Subject: Heavy robot arm for our precast and building-product cells

Hello,

We build production cells for precast concrete works. One cell marks out slabs, and others lift shuttering and inserts. We now buy several heavy robots for this work. We want a single type under a framework contract, about 3,000 a year: a six-axis arm on its own pedestal, with hose pack and slab-marking tool.

It must carry 210 kg at the tool face and reach 2,655 mm from its slewing axis to the wrist centre. It has to work all round the pedestal, with no dead sector. The first three axes should reach at least 80°/s and the wrist axes 100°/s. It should return to a point within 0.5 mm.

Our tools fit ISO 9409-1-125-6-M10. Our control cabinet stands apart and feeds 400 V drives. The marking tool needs 24 V and 6 bar air. The arm's mounting plane is 1,000 mm above the floor, to suit our tables. The pedestal's foot must stay within 1.4 x 1.4 m and takes M20 floor anchors. Everything together may weigh 2,200 kg. Between cells the arm travels by fork truck, on forks of 125 x 50 mm.

The halls are dusty and get hosed near the moulds, so we ask for IP54. On loss of power the arm must hold its load. The first three axes need end stops that do not rely on the control. Any drive motor must come off on site without taking the arm apart.

Our target price is EUR 36,000 without the cabinet. We assume you work as others in heavy machinery do, with plate, sheet-metal, machining, grinding and paint shops, access to forges, iron and light-alloy foundries, plastics moulders, gear cutters and heat treaters, and the usual drive and bearing suppliers.

Please tell us what you can offer.

Regards,
Purchasing, cell engineering

# The design

**What the load asks of the joints**

I start at full stretch. With a shoulder 312 mm ahead of the slewing axis, a 1,075 mm lower arm leaning 76° and a wrist centre 1,280 mm along and 225 mm above the elbow, the reach is 312 + 1,075 sin 76° + √(1,280² + 225²) = 2,655 mm. The tool face lies 235 mm further on.

With the forearm level, the load stands 2.56 m from the shoulder and asks 210 x 9.81 x 2.56 = 5.3 kN m. With my estimated link masses the sum is about 10.9 kN m. About the slewing axis the tilting moment is near 13 kN m, and I take 28, a little over double, for braking.

**Holding the shoulder up**

A 5 kW servo of 24 N m through a 250:1 reducer at 85% efficiency gives 5.1 kN m, under half of what is asked. A counterweight 0.6 m behind the shoulder would need about a tonne to supply the rest, and that breaks the 2,200 kg limit. A drive twice the size costs more and heats whenever it holds the arm out. I choose springs.

Three nested compression springs sit in a can behind the shoulder and pull on the lower arm through a rod, on a 205 mm crank. They are compressed by 190 mm with the arm upright and by 381 mm at full reach. At 87 N/mm that is 33 kN, and on a lever of 0.204 m it gives 6.7 kN m. The worst place is not full reach but about 30° of lean: the weights ask 7.9 kN m and the springs give 2.8. The drive must hold 5.1, exactly its rating.

**The elbow, and where the wrist motors go**

A parallelogram would let the elbow motor sit low, but it adds links and pivots and limits how far the forearm folds. The price aim settles it: motor and reducer go straight on the elbow. That joint has no spring. Load, wrist and forearm ask (210 x 1.515 + 100 x 1.28 + 60 x 0.65) x 9.81 = 4.8 kN m against a rated 5.0.

So nothing heavy may go forward. Three 2 kW motors at the wrist, 10.5 kg each, would add 0.4 kN m. They sit on the elbow housing instead and drive through three concentric shafts inside the forearm. This also keeps motor cables out of the wrist. The thin inner shaft runs at about 2,000 rpm, close to its first whirl at 2,100, so a bush halfway steadies it. I estimate 4,500 rpm with the bush, still to be tested.

The wrist reducers are rated at 1,400 N m on axes 4 and 5 and 750 on axis 6. The load at the tool face asks 210 x 9.81 x 0.235 = 484 N m of axis 5. Bevel and spur gears carry the drives round the bends.

**A whole turn, with cables through the middle**

Cables looped round the outside would snag over a full circle, so axis 1 has a hollow reducer with a fixed tube of 68 mm bore. Eighteen cables and air lines rise through it. The motor stands off centre and drives a gear round the tube, 208:1 in all. Its peak of 12,250 N m turns about 3,200 kg m² at full reach up to 95°/s in some 0.43 s.

A fixed stop would steal room: half the dog plus half the pin is 40 mm at a 320 mm radius, 7° on each side. My stop pin therefore stands on a lever that swings 34° either way before it meets the base. The axis keeps its full ±180° and stops about 2° beyond.

**Materials and how they are made**

At 3,000 a year, patterns and core boxes pay for themselves on the hollow links. Turret and lower arm are ductile iron, because stiffness serves the 0.5 mm target and the springs help carry the arm's weight. Elbow housing and forearm are A356 aluminium: iron weighs 2.7 times as much, and axes 2 and 3 have no margin for it. The base is plain cast iron, with eight ribs from the reducer's seat to the feet.

Castings ask for wide cored rooms, so the lower arm has two 64 mm core holes. At shoulder and elbow the motor's bore runs through to the reducer's, and both are cut in one set-up.

The pedestal is welded from S235 plate, since flat plates need no pattern. Its column is 720 x 640 mm with 10 mm walls. Four seats for the base are milled after welding, when the plate has finished moving. Gears are case-hardened 16MnCr5. Their flanks need grinding or lapping after hardening, and I send them to a gear maker. Brackets and most covers are cut from sheet or plate, and folded where needed.

Reducers, motors, bearings, seals, connectors and the marking head are bought. Only two motor sizes are used, three of each, for price and spares.

**Cables and hoses**

Motor power and coder lines enter the base by two plugs coded differently, so they cannot be swapped. From the turret a 48 mm sleeve loops past shoulder and elbow in rubber-lined clamps. The tool's 24 V cable and air come up the same tube, then run outside in a 70 mm hose.

**Putting it together and keeping it running**

Axis 1 is built upside down: reducer into turret, then tube, then base. Shoulder and lower arm follow. The balancer is closed in a press and pinned in with the arm upright, where it pulls least. Elbow, forearm and wrist motors are joined on a bench and lifted on, then the wrist is built onto its shafts. The harness goes in last, before tool and hose.

Each motor leaves by four screws, the elbow motor and the three wrist motors after the hood. Motor 1 takes its pinion and bearing along. The arm must be propped first, because each brake leaves with its motor. At the shoulder a prop is not enough: at full reach without a load the springs lift with 6.7 kN m against 10.9 - 5.3 = 5.6 of weight, and the arm would swing up. The lift grows as the forearm folds, so the springs' whole 33 kN must be locked before motor 2 comes off. The spring lock isn't in the model yet. It has to be drawn, and to come in the box with each arm: a plate of S355, 160 x 100 x 30 mm, with an M30 spindle through its middle. The plate takes the place of the balancer's rear cover, on two M8 x 50 screws of class 12.9. The spindle is turned in until it meets the screw head behind the spring disc, which lies up to 196 mm inside. The springs then can't draw the rod back, at any lean, and the prop has only the weights to hold.

Each M8 screw carries 16.5 kN, which is 450 MPa against the 1,080 at which it yields. The plate bends at about 100 MPa, and the spindle would buckle only near 290 kN. In the can's rear wall, 18 mm thick, I estimate 160 MPa, where ductile iron yields at 250 or more. With the new motor in, the spindle is backed off first, and then the prop goes.

**Against the brief**

- *Reach:* met, 2,655 mm.
- *Payload:* to be tested. By my estimated masses, 210 kg centred at the tool face puts the shoulder at its rating with the forearm level, and about 1% over it with the forearm dipping 8°. That counts only while it lifts through this pose, against 15% of friction, and the motor can briefly give 75 N m. To hold still there it needs no more than 5,150 / 250 = 20.6 N m of its 24. The elbow has little reserve. A load centred further out must be lighter.
- *Full circle:* met for travel, ±180°. The harness fills the tube closely, and its life in twist is to be tested.
- *Speed:* geared for 95, 90 and 95°/s, then 120, 120 and 190; to be tested with the full load. The fastest motor turns at 3,960 rpm of its 4,000.
- *Repeatability:* to be tested.
- *Tool face, 400 V, 24 V and air:* met, with six M10 on a 125 mm circle round an 80 mm bore, 400 V motors, 24 V at 3 A for the 69 W of marking head and valves, and a filter and unions for 10 bar where 6 are asked.
- *Mounting height and foot:* met, 1,000 mm and 1,260 x 1,180 mm, with eight holes for M20 anchors.
- *Mass:* met on estimate, 1,240 + 605 + 45 = 1,890 kg. Heavier castings could bring it to about 1,960.
- *Fork truck:* met for size, with pockets 170 x 70 mm inside, of which the screw heads leave 158 x 70. The lift is to be tested.
- *IP54:* to be tested. The room under the base's seat is open and drains, and holds only sheathed cables and air lines.
- *Holding without power:* every motor has a brake that holds without current. To be tested under load.
- *End stops:* fitted on all three axes, to be tested at speed. Axis 1's pin takes the drive's peak, about 38 kN, but a hit at full speed bends it and it is then changed.
- *Motor change:* met for five motors, by four screws each with the arm propped. Motor 2 stays open until the spring lock is drawn and tried.
- *Volume:* suits the castings and bought drives chosen.
- *Price:* not costed. Two motor sizes, the plain elbow drive and the plate pedestal serve it.

Other weak spots remain. The springs must be coiled from 51CrV4, ground, peened and preset, or they will settle. I estimate a stress amplitude of 59 MPa in the elbow housing against about 70 allowed, which needs a fatigue test. With this tool and hose, the control must keep axis 5 above -100° and axes 4 and 6 within a quarter turn.

design.py (build123d, millimetres) builds the pieces and their assembly, and ends with product, the parts list, where each made piece names the folder of its shop programs. Its other words: bodies: what moves as one, the first standing still; joins: how the copies of a body hold; joints: a tree, each at 0 in the pose drawn; stops: copies that meet at the end of a range; loops: pins that close a linkage; couples: gears, screws, belts and cables; springs: their two ends; cables: drawn only; order: each copy with the way it comes from, and how far; show: about six seconds of the product at work; stands: false if it is held, hung or bolted down; mounted: what a wall, door or bench holds; yearly: how many are made in a year; spec: the ratings, loads, sizes and flows of such a product; drives: what moves each axis; tools: tool points with their payload. Part 1 of 5:

FILE: design.py
"""Six-axis heavy robot arm, 210 kg payload and 2655 mm reach, on its pedestal, with hose pack and marking tool."""

import math
from collections import defaultdict
from functools import cache
from typing import NamedTuple

from build123d import *


# ---------------------------------------------------------------- axes
# Each link has its own frame: x forward, y left, z up or along the lower arm.
PEDESTAL_H = 1000
SHOULDER = (312, 670)
ARM_L, ELBOW_OFFSET, FOREARM_L, FLANGE_X = 1075, 225, 1280, 235
POSE = dict(j1=90, j2=-57, j3=-43, j4=0, j5=86, j6=0)  # j3: the forearm's rise from square to the lower arm
TRAVEL = dict(j1=(-180, 180), j2=(-60, 76), j3=(-66, 160), j4=(-360, 360), j5=(-125, 125), j6=(-360, 360))
SPEED = dict(j1=95, j2=90, j3=95, j4=120, j5=120, j6=190)
PAYLOAD_KG = 210

# ---------------------------------------------------------------- standard sizes
PITCH = {4: 0.7, 5: 0.8, 6: 1, 8: 1.25, 10: 1.5, 12: 1.75, 16: 2, 20: 2.5, 24: 2}  # coarse, but for the rod end
CLEARANCE = {4: 4.5, 5: 5.5, 6: 6.6, 8: 9, 10: 11, 12: 13.5, 16: 17.5, 20: 24}
CAP_HEAD = {4: (7, 3), 5: (8.5, 4), 6: (10, 5), 8: (13, 6), 10: (16, 8), 12: (18, 10), 16: (24, 14), 20: (30, 17)}  # ISO 4762: head, key
COUNTERBORE = {6: 11, 8: 15, 10: 18, 12: 20, 16: 26, 20: 40}
BEARINGS = {"6006": (30, 55, 13), "6006 2RS": (30, 55, 13), "6010": (50, 80, 16), "6011": (55, 90, 18), "6014": (70, 110, 20), "6210": (50, 90, 20),
            "6815": (75, 95, 10), "6820": (100, 125, 13), "6906": (30, 47, 9)}
SEALED = ("6006 2RS", "6010", "6014", "6906")  # they shut the dry shafts off; the others are open, and the grease passes them
WIDE_PLAY = {"6014": " C4"}  # ISO 5753 clearance, since both its rings are tight; the others have the normal one
DOWELS = {6: (14, 6), 10: (20, 8), 12: (30, 10)}  # ISO 2338 m6: length, and how far it stands out
PUSH_DOWELS = {6: 16, 10: 24, 12: 30}  # ISO 2338 h8: length; they stand out as far
DOWEL_SLOT = 4  # the length between centres of the slot that takes a dowel beside a pilot
ROD_KEY, TUBE_KEY, KEY_L = (6, 6, 3.5, 2.8), (8, 5, 3.1, 2), 25  # DIN 6885 A: width, height, depth in shaft and in hub; a low one for the tubes' thin walls
LEAD_IN, SLIP, TIGHT = 0.5, 0.04, 0.015  # chamfer on seats and shaft ends; play that comes off a shaft or spigot; the interference of a bearing's inner ring
PUSH, SHRINK = 0.025, 0.05  # the play of a keyed hub or a bearing's outer ring; the interference of a ring in aluminium, which holds through a rise of 45 K
RING_LEAD, RING_STRETCH = (2.5, 20), 0.02  # length and angle of the lead-in where an O-ring or seal is pushed in; a ring's stretch on its spigot
GASKET, SMALL_BUFFER = (3, 2), (30, 15)  # closed-cell foam, free and squeezed; diameter and height
DRAFT, TOOLING_D = 1.5, 9  # of the small castings; the holes for the screws that hold a large one on the table
DRILL_POINT, JIG_POINT = 140, 118  # the second is the drill press's, for blind passages and spots


class Motor(NamedTuple):
    name: str
    square: float
    flange_t: float
    length: float
    cap_r: float
    cap_l: float
    spigot: float
    bolt_circle: float
    bolt: int
    shaft: float
    shaft_l: float
    key_w: float
    rated: float
    peak: float
    grams: tuple  # housing, stator, rotor, brake, bearing, preload ring, coder board, coder cap, power plug, coder plug


class Reducer(NamedTuple):
    """Depths run from the output face back to the input side."""
    torque: int
    ratio: int
    length: float
    head_r: float
    head_t: float
    body_r: float
    flange_r: float
    flange: tuple
    pilot: float
    input_r: float
    bore_r: float
    grams: tuple  # case, carrier, input, disc, crank, main bearing, seal


# The motors give their rated torque up to 2000 rpm without a break, and run up to 4000 rpm in a move.
BIG = Motor("AC servo motor 5 kW 24 N m 17 A, 4000 rpm at most, 400 V, with shaft seal, 24 V brake and absolute pulse coder", 174, 18, 205, 62, 38, 114.3, 200, 12, 35, 79, 10, 24, 75, (8500, 8700, 5900, 4300, 300, 50, 55, 130, 110, 45))
SMALL = Motor("AC servo motor 2 kW 9.5 N m 7 A, 4000 rpm at most, 400 V, with shaft seal, 24 V brake and absolute pulse coder", 130, 12, 175, 48, 36, 110, 145, 8, 24, 50, 8, 9.5, 30, (3600, 3000, 2200, 1200, 140, 26, 35, 90, 60, 40))
REDUCERS = {
    1: Reducer(4900, 54, 160, 150, 28, 170, 205, (120, 150), 150, 55, 42, (26000, 29000, 1550, 7900, 1750, 2800, 190)),
    2: Reducer(6000, 250, 165, 145, 30, 148, 182, (130, 155), 120, 28, 0, (21000, 27000, 950, 6800, 1850, 2200, 150)),
    3: Reducer(5000, 250, 130, 130, 22, 135, 165, (26, 48), 110, 28, 0, (14500, 17500, 1400, 4400, 1180, 1450, 100)),
    4: Reducer(1400, 81, 87, 92, 18, 100, 130, (4, 75), 100, 35, 32, (12500, 6200, 740, 1250, 290, 490, 35)),
    5: Reducer(1400, 81, 74, 84, 18, 92, 128, (28, 43), 96, 17.5, 18.5, (5500, 5000, 710, 980, 280, 330, 22)),
    6: Reducer(750, 81, 51, 72, 14, 82, 108, (28, 46), 50, 12, 0, (3600, 3000, 100, 490, 150, 160, 10)),
}
PILOT_H, SPIGOT_H, SPIGOT_RIM, EFFICIENCY, OVERLOAD = 5, 7, 10, 0.85, 2.5  # a motor's spigot is higher at its rim, where the O-ring lies behind the bore's lead-in
O_RING, FACE_RINGS = (3, 2.5, 4), {2: 205, 3: 187, 4: 115, 5: 110}  # cord, depth and width of the groove; the bores of the rings on the output faces

# ---------------------------------------------------------------- pedestal
PED_MID, PED_COLUMN, PED_TOP, PED_FOOT = -70, (720, 640), (800, 700, 30), (1260, 1180, 20)
PED_WALL, GUSSET_T, GUSSET_W, GUSSET_INSET = 10, 12, (26, 255), 14
PED_SKIM, PED_PAD, PED_PAD_AT = 2, 130, 232  # four seats for the base's feet are milled into the top after welding
PED_WALL_H = PEDESTAL_H + PED_SKIM - PED_TOP[2] - PED_FOOT[2]

# ---------------------------------------------------------------- base
BASE_X, BASE_Y, BASE_H, BASE_WALL, FOOT_H = 298, 295, 182, 16, 42
BASE_CORNER = [(BASE_X, 165), (222, 165), (150, 237), (150, 262), (125, 290)]
NECK_R, NECK_TOP, SEAT_Z, SEAT_UNDER = 228, 274, 130, 90
LEDGE_X, LEDGE_Z, LEDGE_RECESS, DIMPLE_Y, DIMPLE = 256, 168, (160, 3), 264, (34, 5)  # the step along the front, and the dimple on each side of the neck
BOX_X, BOX_Y, BOX_H, NOTCH_Y, NOTCH_Z = (-460, -312), 250, 205, 88, 163
PANEL_T = 6
PANEL_X = BOX_X[0] - GASKET[1] - PANEL_T
PLUG_AT = [(185, 103), (122, 68)]  # power and brakes; pulse coders
BATTERY_AT, USER_SOCKET_AT, UNION_AT = (0, 91), (-190, 158), [(-86, 90), (-86, 47)]
# The lever swings 34 degrees. From there the dog pushes it back with an arm of 58 mm against one of 86 mm for friction: on its bush it runs free up to a friction of 0.55
STOP_PIVOT, STOP_ARM, STOP_T, STOP_W, STOP_PIN = -395, 90, 40, 60, (32, 99, 35)
STOP_BELL, STOP_NECK, STOP_CAP = (55, 58), (35, 72, 97), (42, 103)  # the pivot's head: diameters, and heights over the base's boss
STOP_Z, STOP_WALL_X, STOP_WALL_Y = NOTCH_Z + 4, (-360, -296), NOTCH_Y - 8
STOP_SEAT, STOP_BOSS, STOP_BUSH = (32, 45), (52, 76, 7), (35, 39)  # the pivot's seat, the boss and floor under it, and the lever's bush
STOP_SWING = math.degrees(math.asin((STOP_WALL_Y - STOP_W / 2) / STOP_ARM))
TUBE_D, TUBE_GROUND, TUBE_WALL, TUBE_Z, TUBE_FLANGE, TUBE_EDGES = 80, 79.9, 6, (SEAT_Z - 10, 392), (122, 8), (4, 1.5)
TUBE_HUB = (92, 20)  # of the flange, in a recess of the reducer's carrier
BOX_BACK = BOX_X[1] - 14
TRANSIT_X, TRANSIT_Z, TRANSIT_D, TRANSIT_SPREAD = (-292, -272), 60, 88, 1.25  # the seal between the connector box and the open room under the seat
# The harness's fixed clamp hangs on a bar in the connector box. It is closed in front of the box, and goes in and out with the bar
RISER_D, RISER_W, RISER_DROP, CLAMP_BAR, BAR_SCREW_Y = 68, 20, 41, (30, 290, 12), 130
RISER_X, BAR_Z = BOX_BACK - CLAMP_BAR[0] / 2, TRANSIT_Z + RISER_DROP
GLAND_PLATE, GLAND_PLATE_Z, GLAND_AT = (210, 122, 4), 111, [(0, 125), (0, 78)]  # on the right side, where the tool's lines go in
GLAND_Y = -BASE_CORNER[-1][1] - GLAND_PLATE[2]

# ---------------------------------------------------------------- turret
TURRET_Z, TURRET_R, TURRET_T = 280, 275, 25
DECK_Z = (350, 378)
DECK = [(-290, 365), (150, 365), (200, 300), (360, 128), (420, 20), (420, -60), (300, -130), (165, -250), (-222, -250), (-222, 110), (-290, 290)]
CHEEK_R, CHEEK_Y, MOTOR_2_Y = 215, (-25, 20), -50
LEFT_WALL_Y, RIGHT_HORN_Y = (345, 365), (-1, 25)
PIVOT, BALANCER_Y, PIVOT_BOSS, PIVOT_R, PIVOT_BLEND = (-298, 665), 188, (154, 192), 56, 10
MOTOR_1_ANGLE, MOTOR_1_Z, COLUMN_R = 234, 475, 68
SUPPORT_Z, WHEEL_PILOT = 352, 96  # the top of the bearing beside the slew pinion's teeth; the centre gear's seat on the reducer
NOSE_ANGLE, NOSE_R, BUFFER_T = 137, 283, 14
OVERRUN, LUG_ANGLE, REAR_STOP_R = 2, 58, (224, 258)  # the stops lie so many degrees past the travel; the rear face of the lower arm's lug, and its two buffers
SHIELD_X, SHIELD_Z, SHIELD_T = (30, 124), (385, 500), 3
POCKET, POCKET_WALL = (190, 90, 118), 10  # the nearest stock section
POCKET_X, POCKET_Z, POCKET_Y = (104, -171), 349, (375, -262)
POCKET_SPOTS = [(-30, 0), (0, 0), (30, 0)]
DOG_X, DOG_T, DOG_W, DOG_Z = 300, 40, (45, 90), (225, 270, 286, 348)  # stem and head; it reaches past the pin with the lever swung aside

# ---------------------------------------------------------------- balancer
CAN_R, CAN_WALL, CAN_REAR, CAN_FACE, CAN_FLANGE = 145, 13, -230, 300, (166, 150, 30)
CAN_PLATE_T, CAN_SPIGOT, TRUNNION_Y, TRUNNION_D = 35, (129, 135 - SLIP, 5), 150, 40
TRUNNION_BUSH, TRUNNION_SEAT, TRUNNION_PLAY = (44, 14, 53, 2), 14.5, 0.3  # outside, length, flange and its thickness; the ends of the pins hold the can sideways
CRANK, ROD_D, FORK_GAP, EYE_NECK = 205, 40, 46, 58
GUIDE_D, GUIDE_L, GUIDE_COLLAR, WIPER = 72, 110, (100, 6), (50, 5, 8)  # the rod's bush; the wiper's outside, case and height
GUIDE_CHAMBER, GUIDE_NIPPLE_R = (58, 36, 54), 30.5  # the bush's store of grease, from and to behind its front, and the nipple that fills it
EYE_D, EYE = 25, (60, 22, 42.8, 31, 94, 57)  # ISO 12240-4 K 25: head and its width, ball and its width, length, thread
# The springs are coiled hot, ground, shot-peened and preset, and the middle one is left-handed. Together they give 87 N/mm: 16.5 kN with the arm upright, 33 kN at full reach
SPRINGS = {"Outer spring": (24, 250, 8), "Middle spring": (20, 194, 10), "Inner spring": (16, 148, 13.25)}  # wire, outside, active coils
SPRING_FREE, SPRING_LONGEST, SPRING_STEP = 670, 480, 6  # each seat lies a step ahead of the one round it, and the steps centre the springs
SPRING_GRADE = "51CrV4 EN 10089, 1500 MPa"
SPRING_PILOTS = [outside / 2 - wire - 1 for wire, outside, _ in SPRINGS.values()]

# ---------------------------------------------------------------- lower arm
HUB_R, HEAD_R, ARM_WALL, ARM_EDGE = 185, 168, 13, 14
ARM_FRONT = [(195, 220), (196, 500), (195, 760), (184, 920)]
ARM_REAR = [(-92, 890), (-62, 770), (-48, 600), (-48, 450), (-55, 330), (-76, 235), (-103, 178)]
HUB_Y, HEAD_Y, ARM_FACE_Y, FORK_Y = (62, 275), (245, 325), 365, 140
J2_FACE_Y, J2_LAND_Y, J2_RING_R = 175, 222, 128
J3_FACE_Y, J3_LAND_Y, J3_RING_R = 255, 288, 116
RING_PITCH, LUG_Y = 11.3, (30, 104)
CHANNEL_X, CHANNEL_W, CHANNEL_Y = 75, 60, 310
COVER, COVER_Z, CORE_HOLES = (150, 215, 2), 488, (330, 680)
CLAMP_AT = [(285, 347), (830, 360)]  # along the arm, and the height of the pads
CLAMP_W, SADDLE_R, SADDLE_LIFT = 44, 27, 2  # of all harness clamps: a rubber liner lies in a saddle, with its middle above the pad
HOSE_BOSS_Z, HOSE_BOSS_X, HOSE_BOSS_Y = 640, (-27, 177), 378
HOSE_BOSSES = [(x, HOSE_BOSS_Z, HOSE_BOSS_Y) for x in HOSE_BOSS_X]
ARM_BOSSES = [(175, 400, 368), (-27, 390, 368), (158, 879, 354), (-46, 873, 354), (169, -16, 279), (9, -169, 279)]

# ---------------------------------------------------------------- elbow and forearm
BOWL_R, BOWL_Y, BOWL_BACK, BOWL_SUMP, MOTOR_3_Y = 200, (114, 207), 56, (0, -102), 34
GEARBOX_X, GEARBOX_Y, GEARBOX_Z, ELBOW_WALL = (150, 266), (-192, 105), (92, 383), 14
DRY_BOX, DRY_HOLE_AT, DRY_HOLE_D = (156, 276, -158, 140, -120), (-10, 50), 44
ELBOW_STOP_R, ELBOW_STOP, ELBOW_LUG = 183, (30, 30), (238, 262)  # the stop's width and height; the lug on the lower arm, from and to
BOX_COVER, BOX_COVER_AT, ELBOW_PLUG_AT, ELBOW_PLUG_D = (68, 148, 2), (234, -30), (-90, -8), 32
SADDLE_X, SADDLE_Y, SADDLE_Z = 122, (112, 165), 188
KNEE_Y, HAUNCH = 96, (76, 10, 34)  # the knee's inner face; length, width and height of the haunch between it and the gearbox
RIM_GUSSET_ANGLE, RIM_GUSSET_T, RIM_GUSSET_R = 19, 36, (175, 255)  # it stands on a radius of the bowl, from and to
ROOT_X, ROOT_R, ROOT_T, ROOT_SPIGOT, ROOT_BACK, ROOT_WASHER = 288, 140, 20, 200, 274, 2.5
TUBE_R, FOREARM_WALL, BELL_R, BELL_X = 75, 12, 132, 962
PAD_X, PAD_Z = (460, 605, 770), 320
HOOD_T, HOOD_X, HOOD_RIGHT, HOOD_LOW, HOOD_TIES = 2, (-96, 187), -228, (152, 45), [(10, 162), (-118, 162)]
J4_FACE_X = BELL_X + REDUCERS[4].flange[1]

# ---------------------------------------------------------------- wrist
WRIST_R, WRIST_FLANGE_T, DISC_R, J5_FACE_Y = 57, 15, 86, -80
TILT_RING_R, TILT_RING_Y, TILT_FACE_X, CASE_Y = 130, (-108, -60), 174, (66, 133)
LAY_X, CASE_X, CASE_HALF, CASE_CORNER, CASE_FLOOR, LID_T = 115, (-76, 180), 76, 52, 101, 12
J6_FACE_X = TILT_FACE_X + REDUCERS[6].flange[1]
JOURNAL_Y, SEAL_LAND_Y, TRUNNION_SEAL = 80, 64, (80, 100, 10)  # the shoulder of the side case's bearing, and the seal outboard of it, with its lip to the grease
TILT_SEAT, TILT_SEAL = 6, 65  # the side case cuts into the seat of reducer 6, so its O-ring lies in the seat's floor
TILT_GROOVE, TILT_GROOVE_X = [(TILT_SEAL + O_RING[0] + side * O_RING[2]) / 2 for side in (-1, 1)], J6_FACE_X - REDUCERS[6].length - O_RING[1]
CAP_FLANGE_T, CAP_R, CAP_Y, LID_PLUGS = 11, 100, -162, [(-25, 37), (-25, -37), (120, 0)]
TOOL_FLANGE_D, TOOL_CIRCLE, TOOL_PILOT = 160, 125, 80

# ---------------------------------------------------------------- gears and shafts, all
BACKLASH = 0.1
SLEW_MESH, ROLL_MESH, TWIST_MESH, SIDE_MESH = (2.5, 28, 108), (2, 36, 80), (2, 27, 47), (2.5, 40, 52)  # module, then the teeth of each gear
GEAR_X, GEAR_W = {6: 182, 5: 204, 4: 230}, 18
WRIST_MOTOR_ANGLE = {4: 214.5, 5: 145.5, 6: 61}
SIDE_GEAR_Y = (104, 120)
MITRES = {"large": (4, 20, 13, 48), "small": (3.5, 14, 8, 30)}  # module, teeth, face width, back face from the apex
MITRE_PRESSURE, MITRE_ADDENDUM, MITRE_DEDENDUM, MITRE_BACKLASH = 25, 0.8, 1.0, 0.2
# The tubes are 55 x 5 and honed 35 x 5, ground at their ends for the hubs. The rod is ground bar, 18 f7 as it is bought
SHAFTS = {4: (54.7, 45, 282, 1003), 5: (34.7, 25, 233, FOREARM_L - 57), 6: (18, 0, 173, FOREARM_L - 22)}  # seat, bore, from, to
SHAFT_LEAD, TUBE_SEAT_L, TUBE_STOCK = (0.3, 2), 80, 0.3  # the taper on each end; the length of a tube's seats, and how much thicker it is between them
# An oil-filled bush, clamped in the tilt tube, halves the twist rod's span. That lifts its first whirl from 2100 to 4500 rpm, against the 2000 that it runs at
STEADY_X, STEADY_L, STEADY_PLAY, STEADY_ROOM, STEADY_FUNNEL = 720, 25, 0.06, 0.3, 1.3  # the play on the rod, and the room in the tube's bore
PEG, PEG_SPOT, PEG_COUNT = (5, 6, 3.5, 1.5), (3.7, 1), 3  # ISO 4028: thread, length, and the dog's diameter and length; the spot that it stands in
SLEEVE, INPUT_SEAL = (88.9, 3.2), (70, 85, 8)  # the tube behind the tilt driver's bearing; the seal between reducer 4 and the dry forearm
# A second seal, in the mouth of reducer 4's input, runs on the tilt tube. It shuts the wrist's grease out of the roll tube and its keyways
BORE_SEAL, INPUT_MOUTH, LIP_LAND = (35, 62, 7), 25, (34.9, 20)  # DIN 3760; the mouth's depth behind the output face; diameter and length of the ground land
LIP_LAND_X = [J4_FACE_X - INPUT_MOUTH + side * LIP_LAND[1] / 2 for side in (-1, 1)]
SHAFT_KEYS = {4: (297, 988), 5: (250, FOREARM_L - 72), 6: (205, FOREARM_L - 40)}

# ---------------------------------------------------------------- hose pack and tool
HOSE_D, SLEEVE_D, HOSE_CLAMP_H, BRACKET_T, PROTECTOR = 70, 48, 88, 6, (88, 36)
TOOL_PLATE, SLIDE_L, HEAD_PLATE_T, HOSE_ARM, HOSE_ARM_FOOT = (216, 34), 171, 10, (25, 80, 320), 20

# ---------------------------------------------------------------- electrics
SOCKET_H, SOCKET_BACK, HOOD_H = 28, 14, 130
CONNECTORS = {"Base": ("9 contacts of 40 A and 20 of 16 A, 500 V", (10, 36)), "Coder": ("42 gilt signal contacts, 50 V", (-10, 36))}  # insert, and the place of the coding pin
PLUG_H, ANGLE_PLUG = 54, (18, 26)  # a right-angle plug: the height of its outlet, and its reach
CELL = (33.4, 61)  # IEC LR20
PLUG_TURNS = {5: (-135, -90)}  # the others point forward


def centres(mesh):
    return mesh[0] * (mesh[1] + mesh[2]) / 2


def polar(r, angle, at=(0, 0)):
    return at[0] + r * math.cos(math.radians(angle)), at[1] + r * math.sin(math.radians(angle))


def rod_reach(j2):
    """From the balancer's pivot to the rod's pin, and the angle by which the can dips."""
    x, z = polar(CRANK, 180 - j2, SHOULDER)
    return math.hypot(x - PIVOT[0], z - PIVOT[1]), math.degrees(math.atan2(PIVOT[1] - z, x - PIVOT[0]))


MOTOR_1_AT = polar(centres(SLEW_MESH), MOTOR_1_ANGLE)
FOREARM_AT = (0, ELBOW_OFFSET)
WRIST_MESH = {4: ROLL_MESH, 5: ROLL_MESH, 6: TWIST_MESH}
WRIST_MOTOR_AT = {n: polar(centres(WRIST_MESH[n]), a, FOREARM_AT) for n, a in WRIST_MOTOR_ANGLE.items()}
ROD_REACH, CAN_DIP = rod_reach(POSE["j2"])
SPRING_FITTED = SPRING_LONGEST - (ROD_REACH - rod_reach(0)[0])
ROD_L = rod_reach(0)[0] - EYE_NECK - CAN_FACE + SPRING_LONGEST

BASE = Pos(0, 0, PEDESTAL_H) * Rot(0, 0, 90)
TURRET = BASE * Rot(0, 0, POSE["j1"])
CAN = TURRET * Pos(PIVOT[0], BALANCER_Y, PIVOT[1]) * Rot(0, CAN_DIP, 0)
ARM = TURRET * Pos(SHOULDER[0], 0, SHOULDER[1]) * Rot(0, POSE["j2"], 0)
ELBOW = ARM * Pos(0, 0, ARM_L) * Rot(0, -POSE["j3"], 0)
WRIST = ELBOW * Pos(FOREARM_L, 0, ELBOW_OFFSET) * Rot(POSE["j4"], 0, 0)
HEAD = WRIST * Rot(0, POSE["j5"], 0)
TOOL = HEAD * Rot(POSE["j6"], 0, 0)
MARKER_TURN = Rot(40, 0, 0)  # of the marking head on its plate

# ---------------------------------------------------------------- features
# A feature lies across an axis. Its two sketch coordinates are (y, z) on X, (x, z) on Y and (x, y) on Z.
ADD, CUT = Mode.ADD, Mode.SUBTRACT
UNIT = dict(X=Vector(1, 0, 0), Y=Vector(0, 1, 0), Z=Vector(0, 0, 1))


def point(axis, level, at=(0, 0)):
    return Vector({"X": (level, *at), "Y": (at[0], level, at[1]), "Z": (*at, level)}[axis[-1]])


def facing(axis, level, at=(0, 0), turn=0):
    """A place whose z runs along the signed axis; its x is the first sketch direction, turned toward the second."""
    return Plane(point(axis, level, at), point(axis, 0, polar(1, turn)), UNIT[axis[1]] * (1 if axis[0] == "+" else -1)).location


def ring(r, count, start=0, at=(0, 0)):
    return [polar(r, start + 360 * k / count, at) for k in range(count)]


def groups(r, middles, count, pitch, at=(0, 0)):
    return [polar(r, a + pitch * (k - (count - 1) / 2), at) for a in middles for k in range(count)]


def corners(u, v, at=(0, 0)):
    return [(at[0] + a * u, at[1] + b * v) for a, b in ((1, 1), (-1, 1), (-1, -1), (1, -1))]


def outline(points, r=0):
    """A face through the points; a third number is that corner's radius."""
    face = Face(Wire.make_polygon([(p[0], p[1], 0) for p in points]))
    for p in points:
        if radius := p[2] if len(p) > 2 else r:
            face = face.fillet_2d(radius, [min(face.vertices(), key=lambda v: math.hypot(v.X - p[0], v.Y - p[1]))])
    return face if face.normal_at().Z > 0 else -face


def slab(axis, face, a, b, edge=0, mode=ADD):
    """Extrudes a face along the axis from a to b; edge rounds both rims."""
    plane = {"X": Plane.YZ, "Y": Plane.XZ, "Z": Plane.XY}[axis]
    solid = Solid.extrude(Pos(point(axis, a)) * plane.location * face, UNIT[axis] * (b - a))
    if edge:
        solid = solid.fillet(edge, [e for e in solid.edges() if abs((e @ 1 - e @ 0).dot(UNIT[axis])) < 1e-6])
    add(solid, mode=mode)


def prism(axis, points, a, b, r=0, edge=0, mode=ADD):
    slab(axis, outline(points, r), a, b, edge, mode)


def pad(axis, size, a, b, at=(0, 0), r=0, edge=0, mode=ADD):
    prism(axis, corners(size[0] / 2, size[1] / 2, at), a, b, r, edge, mode)


def block(x0, x1, y0, y1, z0, z1, edge=0, mode=ADD):
    solid = Solid.make_box(x1 - x0, y1 - y0, z1 - z0, Plane((x0, y0, z0)))
    add(solid.fillet(edge, solid.edges()) if edge else solid, mode=mode)


def barrel(axis, r, a, b, at=(0, 0), edge=0, mode=ADD):
    slab(axis, Face(Wire.make_circle(r, Plane((*at, 0)))), a, b, edge, mode)


def revolved(axis, points, at=(0, 0), mode=ADD, seam=0):
    """Revolves an outline of (radius, level) or (radius, level, corner radius) about the axis."""
    solid = Solid.revolve(Plane.XZ.location * outline(points), 360, Axis.Z)
    add(facing("+" + axis, 0, at, seam) * solid, mode=mode)


def hoop(r0, r1, a, b, mode=ADD):
    revolved("Z", [(r0, a), (r1, a), (r1, b), (r0, b)], mode=mode)


def contour(steps, inside=False):
    """(radius, z) along turned steps of (diameter, from, to), with a lead-in chamfer on each free corner."""
    way, points = -1 if inside else 1, []
    for k, (d, a, b) in enumerate(steps):
        free = [not 0 <= n < len(steps) or way * (d - steps[n][0]) > 4 * LEAD_IN for n in (k - 1, k + 1)]
        points += [(d / 2 - way * LEAD_IN, a), (d / 2, a + LEAD_IN)] if free[0] and d else [(d / 2, a)]
        points += [(d / 2, b - LEAD_IN), (d / 2 - way * LEAD_IN, b)] if free[1] and d else [(d / 2, b)]
    return points


class Turned(NamedTuple):
    """A round piece along z, as steps of (diameter, from, to)."""
    outside: list
    inside: list = []

    def outline(self):
        inner = contour(self.inside, True) if self.inside else [(0, self.outside[0][1]), (0, self.outside[-1][2])]
        return contour(self.outside) + inner[::-1]

    def revolve(self):
        revolved("Z", self.outline(), seam=45)


class Bore(NamedTuple):
    """kind: clear (drilled through), blind, tap, sunk (flat floor), seat (a fit, with a lead-in) or pin (a blind reamed one). A sealed seat has the long lead-in."""
    at: Vector
    along: Vector
    d: float
    depth: float
    kind: str
    sealed: bool = False

    @property
    def drill(self):
        return round(self.d - PITCH[self.d] + 0.01, 1) if self.kind == "tap" else round(self.d - 0.3, 1) if self.kind == "pin" else self.d

    @property
    def drilled(self):
        return self.depth + 2 * PITCH[self.d] if self.kind == "tap" else self.depth + 0.5 * (self.kind == "pin")

    def solid(self):
        r, core, (run, angle) = self.d / 2, self.drill / 2, RING_LEAD if self.sealed else (LEAD_IN, 45)
        wall = [(r + run * math.tan(math.radians(angle)), 0), (r, run)] if self.kind in ("seat", "pin") else [(r, 0)]
        tip = [(core, self.depth), (core, self.drilled), (0, self.drilled + core / math.tan(math.radians((JIG_POINT if self.kind == "blind" else DRILL_POINT) / 2)))]
        face = outline([(0, 0), *wall, (r, self.depth), *{"tap": tip, "pin": tip, "blind": tip[2:]}.get(self.kind, [(0, self.depth)])])
        return Plane(self.at, z_dir=self.along).location * Solid.revolve(Plane.XZ.location * face, 360, Axis.Z)


def bores(axis, level, points, d, depth, kind, sealed=False):
    """Holes into a face that looks along the signed axis."""
    return [Bore(point(axis, level, p), -facing(axis, 0).z_axis.direction, d, depth, kind, sealed) for p in points]


def drill(holes):
    if holes:
        add([h.solid() for h in holes], mode=CUT)


class Screws(NamedTuple):
    """A pattern of screws. The places are where the heads bear; grip is what they pass before their thread."""
    d: int
    length: float
    grip: float
    places: list
    kind: str = "Screw"

    def holes(self, frame, start, d, depth, kind):
        spots = [frame.inverse() * p * Pos(0, 0, -start) for p in self.places]
        return [Bore(s.position, -s.z_axis.direction, d, depth, kind) for s in spots]

    def clear(self, frame=Location(), start=0, sunk=0):
        seats = self.holes(frame, -sunk, COUNTERBORE[self.d], sunk, "sunk") if sunk else []
        return seats + self.holes(frame, start, CLEARANCE[self.d], self.grip - start, "clear")

    def tapped(self, frame=Location(), depth=None):
        return self.holes(frame, self.grip, self.d, depth or math.ceil(self.length - self.grip + 1.5 * PITCH[self.d]), "tap")

    def nuts(self, frame=Location(), depth=None):
        """The threads of a bought unit."""
        return self.holes(frame, self.grip, self.d, depth or self.length - self.grip + 1.5 * PITCH[self.d], "sunk")


def screws(d, length, grip, axis, level, points, frame=Location(), kind="Screw"):
    return Screws(d, length, grip, [frame * facing(axis, level, p) for p in points], kind)


def set_screw(d, length, shaft, z):
    """Stands square to the keyway, with its tip on the shaft."""
    return Screws(d, length, 0, [facing("+Y", (shaft - PUSH) / 2 + length, (0, z))], "Set screw")


class Slot(NamedTuple):
    """A short blind slot with a lead-in. It is d wide, and its length lies along the way."""
    at: Vector
    along: Vector
    way: Vector
    d: float
    depth: float
    kind: str = "slot"

    def solid(self):
        with BuildPart(mode=Mode.PRIVATE) as room:
            for width, depth, taper in ((self.d, self.depth, 0), (self.d + 2 * LEAD_IN, LEAD_IN, 45)):
                with BuildSketch(Plane(self.at, self.way, self.along)):
                    SlotCenterToCenter(DOWEL_SLOT, width)
                extrude(amount=depth, taper=taper)
        return room.part


class Dowel(NamedTuple):
    """The place lies on the joint, and looks from the piece that holds it at the one that slips on. It is pressed in, or pushed in by hand with retaining compound."""
    d: int
    place: Location
    pushed: bool = False

    @property
    def buried(self):
        length, out = DOWELS[self.d]
        return (PUSH_DOWELS[self.d] if self.pushed else length) - out

    def tight(self, frame=Location(), kind="pin"):
        at = frame.inverse() * self.place
        return [Bore(at.position, -at.z_axis.direction, self.d, self.buried + 1, kind)]

    def loose(self, frame=Location(), play=0):
        at = frame.inverse() * self.place
        return [Bore(at.position, at.z_axis.direction, self.d + play, DOWELS[self.d][1] + 1, "pin")]

    def slot(self, pilot, frame=Location()):
        """It points at the pilot: its flanks clock the piece, and its length takes up the scatter of their distance."""
        at = frame.inverse() * self.place
        along, way = at.z_axis.direction, at.position - (frame.inverse() * pilot).position
        return [Slot(at.position, along, (way - along * way.dot(along)).normalized(), self.d + SLIP, DOWELS[self.d][1] + 1)]


def zero_mark(axis, level, at, turn=Location()):
    """A gauge with two pins stands in these holes on both sides of a joint when it is at zero."""
    spot = turn * facing(axis, level, at)
    return [Bore(spot.position, -spot.z_axis.direction, 4, 4, "pin")]


def buffer_seat(r, angle, y, way, at=(0, 0)):
    """It looks round a level axis, to greater angles or to smaller, and the buffer's top lies on the radius at this angle."""
    normal = point("Y", 0, polar(1, angle + 90 * way))
    return Plane(point("Y", y, polar(r, angle, at)) - normal * SMALL_BUFFER[1], (0, 1, 0), normal).location


def stud_holes(places, d=8, depth=14, kind="tap"):
    return [Bore(at.position, -at.z_axis.direction, d, depth, kind) for at in places]


def spur_outline(module, teeth):
    """Involute teeth of 20 degrees; the first stands on +x."""
    pitch, pressure = module * teeth / 2, math.radians(20)
    base, root, tip = pitch * math.cos(pressure), pitch - 1.25 * module, pitch + module
    radii = [max(base, pitch - module), pitch, tip]

    def half(r):
        roll = math.acos(base / r)
        return math.degrees((math.pi * module / 2 - BACKLASH) / (2 * pitch) + math.tan(pressure) - pressure - math.tan(roll) + roll)

    foot, edges = half(radii[0]) + math.degrees(0.12 * module / root), []
    for k in range(teeth):
        a, step = 360 * k / teeth, 360 / teeth
        up, down = [polar(r, a - half(r)) for r in radii], [polar(r, a + half(r)) for r in radii[::-1]]
        edges += [Edge.make_line(polar(root, a - foot), up[0]), Edge.make_three_point_arc(*up), Edge.make_three_point_arc(up[-1], polar(tip, a), down[0]),
                  Edge.make_three_point_arc(*down), Edge.make_line(down[-1], polar(root, a + foot)),
                  Edge.make_three_point_arc(polar(root, a + foot), polar(root, a + step / 2), polar(root, a + step - foot))]
    return Face(Wire(edges))


def keyway(w, to, a, b):
    block(0, to, -w / 2, w / 2, a, b, mode=CUT)


def key_size(d):
    return ROD_KEY if d < 22 else TUBE_KEY


def key_shape(w, length, z):
    return Pos(0, z) * outline([(-w / 2, -length / 2), (w / 2, -length / 2), (w / 2, length / 2), (-w / 2, length / 2)], w / 2 - 0.01)


def folded(axis, line, t, a, b):
    """A bent strip across the axis, from a to b: t thick to the left of the line, with an inside radius of bend_radius(t)."""
    steps = [Vector(q[0] - p[0], q[1] - p[1]).normalized() for p, q in zip(line, line[1:])]
    near, far = [], []
    for p, u, v in zip(line, steps[:1] + steps, steps + steps[-1:]):
        shift, turn = Vector(-u.Y - v.Y, u.X + v.X) * (t / (1 + u.dot(v))), u.cross(v).Z
        near.append((*p, 0 if abs(turn) < 1e-6 else bend_radius(t) + t * (turn > 0)))
        far.append((p[0] + shift.X, p[1] + shift.Y, 0 if abs(turn) < 1e-6 else bend_radius(t) + t * (turn < 0)))
    prism(axis, near + far[::-1], a, b)


def bend_radius(t):
    return 1.5 * t


# ---------------------------------------------------------------- where the units sit, in their links' frames
CASE_AT = {1: facing("-Z", SEAT_Z), 2: facing("+Y", J2_FACE_Y, SHOULDER), 3: facing("+Y", J3_FACE_Y), 4: facing("+X", J4_FACE_X, FOREARM_AT),
           5: facing("+Y", J5_FACE_Y), 6: facing("+X", J6_FACE_X)}
CARRIER_AT = {1: CASE_AT[1], 2: facing("+Y", J2_FACE_Y), 3: facing("+Y", J3_FACE_Y, (0, ARM_L)), 4: facing("+X", J4_FACE_X - FOREARM_L), 5: CASE_AT[5], 6: CASE_AT[6]}
MOTOR_AT = {1: facing("-Z", MOTOR_1_Z, MOTOR_1_AT), 2: facing("+Y", MOTOR_2_Y, SHOULDER, 270), 3: facing("+Y", MOTOR_3_Y, turn=180),
            **{n: facing("+X", GEARBOX_X[0], WRIST_MOTOR_AT[n], turn) for n, turn in ((4, 0), (5, 180), (6, 270))}}
MOTORS = {n: BIG if n < 4 else SMALL for n in MOTOR_AT}
SHAFT_AT = facing("+X", 0, FOREARM_AT)
ELBOW_PANEL_T, ELBOW_PANEL_AT, ELBOW_PANEL, ELBOW_WINDOW = 4, (-24, -36), (230, 136), (186, 110)
ELBOW_PANEL_X = DRY_BOX[1] + GASKET[1] + ELBOW_PANEL_T
POCKET_AT = [Pos(x, y, POCKET_Z) * Rot(0, 0, 0 if y > 0 else 180) for y in POCKET_Y for x in POCKET_X]
BUFFER_AT = Plane(point("Y", 62, polar(NOSE_R, 90 - NOSE_ANGLE, SHOULDER)), (0, 1, 0), point("Y", 0, polar(1, 180 - NOSE_ANGLE))).location
REAR_STOP_ANGLE = LUG_ANGLE - TRAVEL["j2"][0] + OVERRUN
REAR_BUFFER_AT = [buffer_seat(r, REAR_STOP_ANGLE, 44, -1, SHOULDER) for r in REAR_STOP_R]
ELBOW_STOP_ENDS = ELBOW_LUG[1] - TRAVEL["j3"][0] + OVERRUN - 360, ELBOW_LUG[0] - TRAVEL["j3"][1] - OVERRUN
ELBOW_STOP_MID, ELBOW_STOP_Y = sum(ELBOW_STOP_ENDS) / 2, BOWL_Y[1] + ELBOW_STOP[1]
ELBOW_BUFFER_AT = [buffer_seat(ELBOW_STOP_R, end, BOWL_Y[1] + 16, way) for end, way in zip(ELBOW_STOP_ENDS, (-1, 1))]
TRUNNION_AT = [facing("+Y", BALANCER_Y + PIVOT_BOSS[1], PIVOT), facing("-Y", BALANCER_Y - PIVOT_BOSS[1], PIVOT)]
ROD_PIN_AT = facing("+Y", HUB_Y[1] + 4, (-CRANK, 0))
CAN_AXIS = facing("+X", 0)
HARNESS_CLAMP_AT = {"arm": [facing("+Y", y, (CHANNEL_X, z)) for z, y in CLAMP_AT], "elbow": [facing("+Z", SADDLE_Z, (SADDLE_X, sum(SADDLE_Y) / 2))],
                    "turret": [facing("+Z", 440, (70, 190))]}
CARRIER_Y, OUTRIGGER_X = -125, 250
TOOL_X = [FLANGE_X + TOOL_PLATE[1], FLANGE_X + TOOL_PLATE[1] + SLIDE_L, FLANGE_X + TOOL_PLATE[1] + SLIDE_L + HEAD_PLATE_T]
HOSE_ARM_X = FLANGE_X + TOOL_PLATE[1] / 2
HOSE_CLAMP_AT = {  # x runs along the hose
    "pockets": [POCKET_AT[k] * Pos(0, 105, POCKET[1] / 2) for k in (0, 1, 3)],
    "arm": [facing("+Y", HOSE_BOSS_Y + BRACKET_T, (82, 626), 110)],
    "outrigger": [facing("+X", OUTRIGGER_X, (200, 328))],
    "carrier": [facing("-Y", CARRIER_Y - BRACKET_T, (590, 278))],
    "tool": [facing("-Y", -25, (HOSE_ARM_X - 42, HOSE_ARM[2] - 40), 30)],
}

# ---------------------------------------------------------------- screw patterns, in their links' frames
# All are class 12.9, and are set with thread locker
FOOT_BOLTS = screws(20, 70, FOOT_H + 1, "+Z", FOOT_H + 1, corners(215, 262) + corners(262, 212))
CASE_SCREWS = {
    1: screws(12, 50, 30, "-Z", TURRET_Z - 30, ring(188, 16, MOTOR_1_ANGLE)[1:]),
    2: screws(12, 45, 25, "+Y", CHEEK_Y[1] + 25, ring(166, 20, 9, SHOULDER)),
    3: screws(12, 45, 22, "+Y", BOWL_Y[1] + 22, ring(150, 18, 10)),
    4: screws(10, 70, 50, "+X", BELL_X + 50, ring(116, 12, 15, FOREARM_AT)),
    5: screws(8, 30, 15, "-Y", TILT_RING_Y[0] - 15, ring(116, 12, 15)),
    6: screws(8, 30, 18, "+X", TILT_FACE_X + 18, groups(95, (180,), 12, 22.5)),
}
CARRIER_SCREWS = {
    1: screws(16, 60, SEAT_Z - SEAT_UNDER - 2, "-Z", SEAT_UNDER + 2, ring(120, 12, 15)),
    2: screws(16, 70, J2_LAND_Y - J2_FACE_Y, "+Y", J2_LAND_Y, groups(J2_RING_R, (0, 120, 240), 10, RING_PITCH), kind="Painted screw"),
    3: screws(12, 50, J3_LAND_Y - J3_FACE_Y, "+Y", J3_LAND_Y, groups(J3_RING_R, (55, 175, 295), 10, RING_PITCH, (0, ARM_L)), kind="Painted screw"),
    4: screws(10, 30, WRIST_FLANGE_T, "+X", J4_FACE_X - FOREARM_L + WRIST_FLANGE_T, groups(76, (0, 90, 180, 270), 4, 15)),
    5: screws(10, 35, TILT_RING_Y[1] - J5_FACE_Y, "+Y", TILT_RING_Y[1], groups(70, (-78, 0, 78), 4, 16)),
    6: screws(8, 16, 6, "+X", J6_FACE_X + 6, ring(50, 12, 15)),
}
# A dowel clocks each joint of the structure
CASE_DOWELS = {1: Dowel(12, facing("+Z", TURRET_Z, polar(188, MOTOR_1_ANGLE + 180 + 360 / 32))), 2: Dowel(12, facing("-Y", CHEEK_Y[1], polar(166, 0, SHOULDER))),
               3: Dowel(12, facing("-Y", BOWL_Y[1], (150, 0))), 4: Dowel(10, facing("-X", BELL_X, polar(116, 0, FOREARM_AT))),
               5: Dowel(10, facing("+Y", TILT_RING_Y[0], polar(116, 60))), 6: Dowel(6, facing("-X", TILT_FACE_X, (-95, 0)))}
# No anvil reaches behind a carrier, so its dowel is a push fit, set with anaerobic retaining compound, and no press loads the main bearings
CARRIER_DOWELS = {1: Dowel(12, facing("-Z", SEAT_Z, (120, 0)), pushed=True), 2: Dowel(12, facing("+Y", J2_FACE_Y, polar(J2_RING_R, 60)), pushed=True),
                  3: Dowel(12, facing("+Y", J3_FACE_Y, polar(J3_RING_R, 115, (0, ARM_L))), pushed=True), 4: Dowel(10, facing("+X", J4_FACE_X - FOREARM_L, polar(76, 45)), pushed=True),
                  5: Dowel(10, facing("+Y", J5_FACE_Y, (-70, 0)), pushed=True), 6: Dowel(6, facing("+X", J6_FACE_X, polar(50, 30)), pushed=True)}
FOOT_DOWEL_AT = corners(252, 252)[::2]
FOOT_DOWELS = [Dowel(12, facing("+Z", 0, at)) for at in FOOT_DOWEL_AT]
FOOT_SLOT = (12 + PUSH, 6, DOWELS[12][1] + 1)  # the second stands in a slot that points at the first: width, length between centres, and depth
SIDE_DOWEL = Dowel(10, facing("+Y", CASE_Y[0], (152, 54)))
ROOT_DOWEL = Dowel(10, facing("+X", ROOT_X, polar(122, 0, FOREARM_AT)))
ELBOW_STOP_DOWELS = [Dowel(12, facing("+Y", BOWL_Y[1], at)) for at in groups(ELBOW_STOP_R, (ELBOW_STOP_MID,), 2, 30)]
ELBOW_STOP_PLAY = 0.03  # both dowels take the stop's blow, so its holes are round, and cut with an oversize reamer
MOTOR_SCREWS = {n: screws(m.bolt, 35 if m is BIG else 25, m.flange_t, "-Z", -m.flange_t, ring(m.bolt_circle / 2, 4, 45), MOTOR_AT[n]) for n, m in MOTORS.items()}

PANEL_SCREWS = screws(8, 20, PANEL_T + GASKET[1], "-X", PANEL_X, [(s * y, z) for s in (1, -1) for y, z in ((234, 189), (104, 189), (234, 18))])
GLAND_SCREWS = screws(6, 12, GLAND_PLATE[2], "-Y", GLAND_Y, corners(GLAND_PLATE[0] / 2 - 12, GLAND_PLATE[1] / 2 - 12, (0, GLAND_PLATE_Z)))
PLUG_SCREWS = screws(4, 10, 4, "-X", PANEL_X - 4, [p for at in PLUG_AT for p in corners(16, 51.5, at)])  # Han 16 B: 32 x 103
BATTERY_SCREWS = screws(4, 35, 30, "-X", PANEL_X - 30, [(BATTERY_AT[0] + y, BATTERY_AT[1]) for y in (-46, 46)])
HOLDER_SPOTS = [(45, 20), (-45, -20)]
HOLDER_SCREWS = screws(4, 10, 4, "+Z", 4, HOLDER_SPOTS, facing("-X", PANEL_X, BATTERY_AT))
EARTH_AT = facing("-X", BOX_BACK, (140, 36), 45)
EARTH_SCREW = screws(6, 10, 1, "+Z", 1, [(0, 0)], EARTH_AT)
BAR_SCREWS = screws(6, 40, CLAMP_BAR[0], "-X", BOX_BACK - CLAMP_BAR[0], [(side * BAR_SCREW_Y, BAR_Z + CLAMP_BAR[2] / 2) for side in (1, -1)])
TUBE_SCREWS = screws(6, 20, 8, "-Z", SEAT_Z - PILOT_H - 8, ring(52, 4, 45))
WHEEL_SCREWS = screws(8, 20, 12, "+Z", 312, ring(63, 6))
PINION_SCREW = screws(12, 25, 4, "+Z", BIG.shaft_l + 4, [(0, 0)])  # in the end of motor 1's shaft
DOG_SCREWS = screws(16, 70, DOG_T, "+X", DOG_X + DOG_T, corners(27, 15, (0, sum(DOG_Z[2:]) / 2)))
SHIELD_SCREWS = screws(8, 16, SHIELD_T, "+Y", LEFT_WALL_Y[1] + 1 + SHIELD_T, [(47, 405), (47, 461)])
ELBOW_STOP_SCREWS = screws(12, 40, 17, "+Y", BOWL_Y[1] + 17, groups(ELBOW_STOP_R, (ELBOW_STOP_MID,), 6, 15), kind="Painted screw")
POCKET_SCREWS = [screws(12, 30, POCKET_WALL, "+Y", POCKET_WALL, POCKET_SPOTS, at) for at in POCKET_AT]
TRUNNION_SCREWS = [screws(6, 20, 8, "+Z", 8, ring(36, 4, 45), at) for at in TRUNNION_AT]
ROD_PIN_SCREWS = screws(6, 20, 8, "+Z", 8, ring(30, 4, 45), ROD_PIN_AT)
CAN_SCREWS = screws(12, 55, CAN_PLATE_T, "+X", CAN_FACE + CAN_PLATE_T, groups(149, (45, 135, 225, 315), 2, 26), kind="Painted screw")
DISC_SCREW = screws(20, 55, 25, "-Z", -25, [(0, 0)])
CAN_COVER_SCREWS = screws(8, 16, 3, "-X", CAN_REAR - 3, [(-64, 0), (64, 0)], kind="Painted screw")  # long ones in their place hold the springs while the balancer is changed
BUSH_SCREWS = screws(6, 16, GUIDE_COLLAR[1], "+X", CAN_FACE + CAN_PLATE_T + GUIDE_COLLAR[1], ring(43, 4, 45))
COVER_SCREWS = screws(6, 12, COVER[2], "+Y", ARM_FACE_Y + COVER[2], corners(COVER[0] / 2 - 14, COVER[1] / 2 - 21, (CHANNEL_X, COVER_Z)))
HARNESS_SCREWS = {link: Screws(6, 12, 3, [at * Pos(x, 0, 3) for at in places for x in (-50, 50)]) for link, places in HARNESS_CLAMP_AT.items()}
TIE_SCREWS = Screws(6, 10, 0, [facing("+Y", y, (CHANNEL_X + x, z + way * step)) for (z, y), way in zip(CLAMP_AT, (1, -1)) for step in (42, 66) for x in (-46, 46)])
STRAP_SCREWS = screws(10, 20, BRACKET_T, "+Y", HOSE_BOSS_Y + BRACKET_T, [(x, HOSE_BOSS_Z) for x in HOSE_BOSS_X])
HOSE_SCREWS = {where: Screws(6, 16, 10, [at * Pos(x, 0, 10) for at in places for x in (-28, 28)]) for where, places in HOSE_CLAMP_AT.items()}
ROOT_SCREWS = screws(12, 45, ROOT_T + ROOT_WASHER, "+X", ROOT_X + ROOT_T + ROOT_WASHER, ring(122, 12, 15, FOREARM_AT))
HOOD_SIDE_SCREWS = screws(6, 8, HOOD_T, "+Y", GEARBOX_Y[1] + HOOD_T, [(170, 348), (170, 280)])
HOOD_TOP_SCREWS = screws(6, 8, HOOD_T, "+Z", GEARBOX_Z[1] + HOOD_T, [(172, 40), (172, -120)])
BOX_COVER_SCREWS = screws(6, 10, BOX_COVER[2], "+Y", DRY_BOX[3] + BOX_COVER[2], corners(BOX_COVER[0] / 2 - 8, BOX_COVER[1] / 2 - 8, BOX_COVER_AT))
ELBOW_PANEL_SCREWS = screws(6, 16, ELBOW_PANEL_T + GASKET[1], "+X", ELBOW_PANEL_X, corners(105, 58, ELBOW_PANEL_AT))
OUTRIGGER_SCREWS = screws(6, 12, BRACKET_T, "+Y", GEARBOX_Y[1] + BRACKET_T, [(208, 311), (208, 345)])
CARRIER_PLATE_SCREWS = screws(8, 16, BRACKET_T, "+Z", PAD_Z + BRACKET_T, [(x, y) for x in PAD_X[:2] for y in (-22, 22)])
SIDE_CASE_SCREWS = screws(8, 35, 23, "+Y", CASE_Y[0] + 23, [(LAY_X + 31, z) for z in (-31, 31)] + [(LAY_X - 3, z) for z in (-44, 44)])
LID_SCREWS = screws(6, 16, 5, "+Y", CASE_Y[1] + 5, [(x, s * z) for x, z in ((-54, 54), (62, 63), (161, 48)) for s in (1, -1)], kind="Painted screw")
CAP_SCREWS = screws(6, 20, CAP_FLANGE_T, "-Y", J5_FACE_Y - REDUCERS[5].flange[1] - CAP_FLANGE_T, ring(116, 4))
TOOL_SCREWS = screws(10, 35, 22, "+X", FLANGE_X + 22, ring(TOOL_CIRCLE / 2, 6, 0))
TOOL_DOWEL_AT = polar(TOOL_CIRCLE / 2, 90)
SLIDE_SCREWS = screws(8, 25, 12, "+X", TOOL_X[0] + 12, ring(95, 4, 10))
HEAD_PLATE_SCREWS = screws(8, 25, HEAD_PLATE_T, "+X", TOOL_X[2], corners(60, 16, (0, -12)))
MARKER_SCREWS = screws(6, 20, HEAD_PLATE_T, "-X", TOOL_X[1], corners(70, 30, (0, 165)))
VALVE_SCREWS = screws(6, 20, HEAD_PLATE_T, "-X", TOOL_X[1], [(-50, -135), (50, -135)])
GUARD_SCREWS = screws(6, 12, 3, "+Y", 83, [(TOOL_X[0] + 105, z) for z in (-10, 40)])
BOXES = {"Junction box": ((-325, -35), (150, 200, 100)), "Switch box": ((-85, 58), (130, 140, 88))}  # middle; width, height and depth
GLANDS = {"Junction box": [("-Y", 38, 76), ("-Y", -38, 76), ("+X", -45, 54), ("+X", -75, 54)], "Switch box": [("-Y", 0, 54)]}  # wall, place along it, and depth
GLAND_H, FILTER_PORT = 20, (24, -11, 60)
BOX_Y_FACE, BOX_LUG, FILTER_AT = -PED_TOP[1] / 2 - BRACKET_T, 10, (-325, -185)
BOX_SCREWS = screws(6, 10, 4, "-Y", BOX_Y_FACE - 4, [p for at, size in BOXES.values() for p in corners(size[0] / 2 - 20, size[1] / 2 + BOX_LUG, at)])
FILTER_SCREWS = screws(6, 10, 4, "-Y", BOX_Y_FACE - 4, [(FILTER_AT[0] + x, FILTER_AT[1]) for x in (-36, 36)])


# ---------------------------------------------------------------- grease
# Each gear room is filled with NLGI 00 grease at a nipple, with its plug out. The nipples of axes 2 and 3 are on the lower arm.
# The wrist is one room, filled at reducer 4. Its plugs come out in turn: on that reducer, in the wrist cap, in the side lid and on reducer 6.
# Side lid, side case, wrist cap, box cover, forearm and tube flange are set on anaerobic flange sealant, which is no piece here
# It also fills the keyways of the hubs on the tilt tube and the twist rod
GREASE_AT = {2: ((6, 85), J2_LAND_Y - 4), 3: ((-8, ARM_L + 64), J3_LAND_Y + 2)}
NIPPLES = {"turret": [(facing("-Y", MOTOR_1_AT[1] - COLUMN_R, (MOTOR_1_AT[0], 415)), 30)], "elbow": [(facing("-Y", GEARBOX_Y[0], (215, 330)), 18)]}  # place, and depth of the passage
DRAINS = {"turret": [(facing("+Z", DECK_Z[1], (95, -75)), 55), (facing("-Y", MOTOR_2_Y + 4, polar(112, 90, SHOULDER)), 40)],
          "elbow": [(facing("-Y", BOWL_BACK, BOWL_SUMP), 20), (facing("-Y", GEARBOX_Y[0], (215, 135)), 18)]}
# Reducer 1 is flushed from top to bottom: its grease leaves by a port in the carrier and a passage in the base. The plug on the deck vents it
SUMP_TURN, SUMP_AT, SUMP_Z, SUMP_BORES, SUMP_RING, SUMP_PLUG = Rot(0, 0, -45), (114, 31), 107, (10, 12, 14), 16, 16  # the bores: in the carrier, down, and out
SUMP_FACE = sum(BASE_CORNER[1]) / math.sqrt(2)
SUMP_PORT, SUMP_OUTLET = SUMP_TURN * Pos(*SUMP_AT, SEAT_Z), SUMP_TURN * facing("+X", SUMP_FACE, (SUMP_AT[1], SUMP_Z))

REDUCER_PORTS = {n: [(Rot(0, 0, angle) * facing("+X", REDUCERS[n].flange_r, (0, level)), thread) for angle, level, thread in ports]
                 for n, ports in ((4, [(30, -42, 10), (-30, -42, 8)]), (6, [(90, -34, 8)]))}  # on the case's rim: M10 for a nipple, M8 for a plug


def grease_way(at, thread, depth):
    sizes = [(thread, 14, "tap"), (thread - 4, depth, "clear")] if depth > 20 else [(thread, depth, "tap")]
    return [Bore(at.position, -at.z_axis.direction, *size) for size in sizes]


def grease_ways(link):
    return [h for ports, thread in ((NIPPLES, 10), (DRAINS, 12)) for at, depth in ports[link] for h in grease_way(at, thread, depth)]


# ---------------------------------------------------------------- pedestal
PEDESTAL_TOOLING = bores("+Z", PED_SKIM, corners(100, 230), TOOLING_D, PED_TOP[2], "clear")
PEDESTAL_TOP_HOLES = PEDESTAL_TOOLING + FOOT_BOLTS.tapped(depth=PED_TOP[2] + 3) + [h for dowel in FOOT_DOWELS for h in dowel.tight()]
# The switch box's lower screws end in front of the top's edge, which is spotted for their tips
TIP_SPOT = (10, 2)
TIP_SPOTS = bores("-Y", -PED_TOP[1] / 2, [(at.position.X, at.position.Z) for at in BOX_SCREWS.places[-2:]], *TIP_SPOT, "blind")


def make_pedestal_top():
    with BuildPart() as part:
        pad("Z", PED_TOP[:2], PED_SKIM - PED_TOP[2], PED_SKIM, (PED_MID, 0), r=15)
        barrel("Z", 150, -PED_TOP[2], PED_SKIM, mode=CUT)
        for at in corners(PED_PAD_AT, PED_PAD_AT):
            pad("Z", (PED_PAD, PED_PAD), 0, PED_SKIM, at, r=10, mode=CUT)
        drill(PEDESTAL_TOP_HOLES + TIP_SPOTS)
    return part.part


def make_pedestal_foot():
    with BuildPart() as part:
        pad("Z", PED_FOOT[:2], 0, PED_FOOT[2], r=30)
        pad("Z", (PED_COLUMN[0] - 120, PED_COLUMN[1] - 120), 0, PED_FOOT[2], r=40, mode=CUT)
        with Locations(*corners(PED_FOOT[0] / 2 - 70, PED_FOOT[1] / 2 - 70), *corners(PED_FOOT[0] / 2 - 70, 150)):
            Hole(13)  # for M20 floor anchors
    return part.part


def make_pedestal_wall(width):
    with BuildPart() as part:
        block(-width / 2, width / 2, 0, PED_WALL_H, 0, PED_WALL)
    return part.part


def make_gusset():
    with BuildPart() as part:
        prism("Z", [(0, 0), (GUSSET_W[1], 0), (GUSSET_W[1], 20), (GUSSET_W[0], PED_WALL_H), (0, PED_WALL_H)], -GUSSET_T / 2, GUSSET_T / 2)
    return part.part


BOX_THREADS = BOX_SCREWS.tapped(depth=BRACKET_T + 3) + FILTER_SCREWS.tapped(depth=BRACKET_T + 3)


def make_box_plate():
    with BuildPart() as part:
        prism("Y", [(-400, -205), (-250, -205), (-250, -36), (-20, -36), (-20, 150), (-150, 150), (-150, 0), (-250, 0), (-250, 88), (-400, 88)], BOX_Y_FACE, BOX_Y_FACE + BRACKET_T, r=6)
        drill(BOX_THREADS)
    return part.part


# ---------------------------------------------------------------- base
def base_plan(inset=0):
    half = BASE_CORNER + [(-x, y) for x, y in BASE_CORNER[:0:-1]] + [(BOX_X[1] - 20, BASE_CORNER[0][1])]
    face = outline(half + [(x, -y) for x, y in half[::-1]], 12)
    return Face(face.outer_wire().offset_2d(-inset)) if inset else face


def panel_outline(inset=0):
    half = [(BOX_Y - inset, inset), (BOX_Y - inset, BOX_H - inset), (NOTCH_Y + inset, BOX_H - inset), (NOTCH_Y - 8 + inset, NOTCH_Z - inset)]
    return half + [(-y, z) for y, z in half[::-1]]


SLEW_MARK, MARK_R, MARK_Z = Rot(0, 0, 35), (NECK_R + 1, TURRET_R + 1), (255, TURRET_Z + 14)  # the zero marks of axis 1, on base and turret
BASE_RIB = [(150, SEAT_UNDER + 2), (268, 14), (268, BASE_H - 10), (NECK_R - 6, BASE_H - 10), (NECK_R - 6, SEAT_UNDER + 8)]
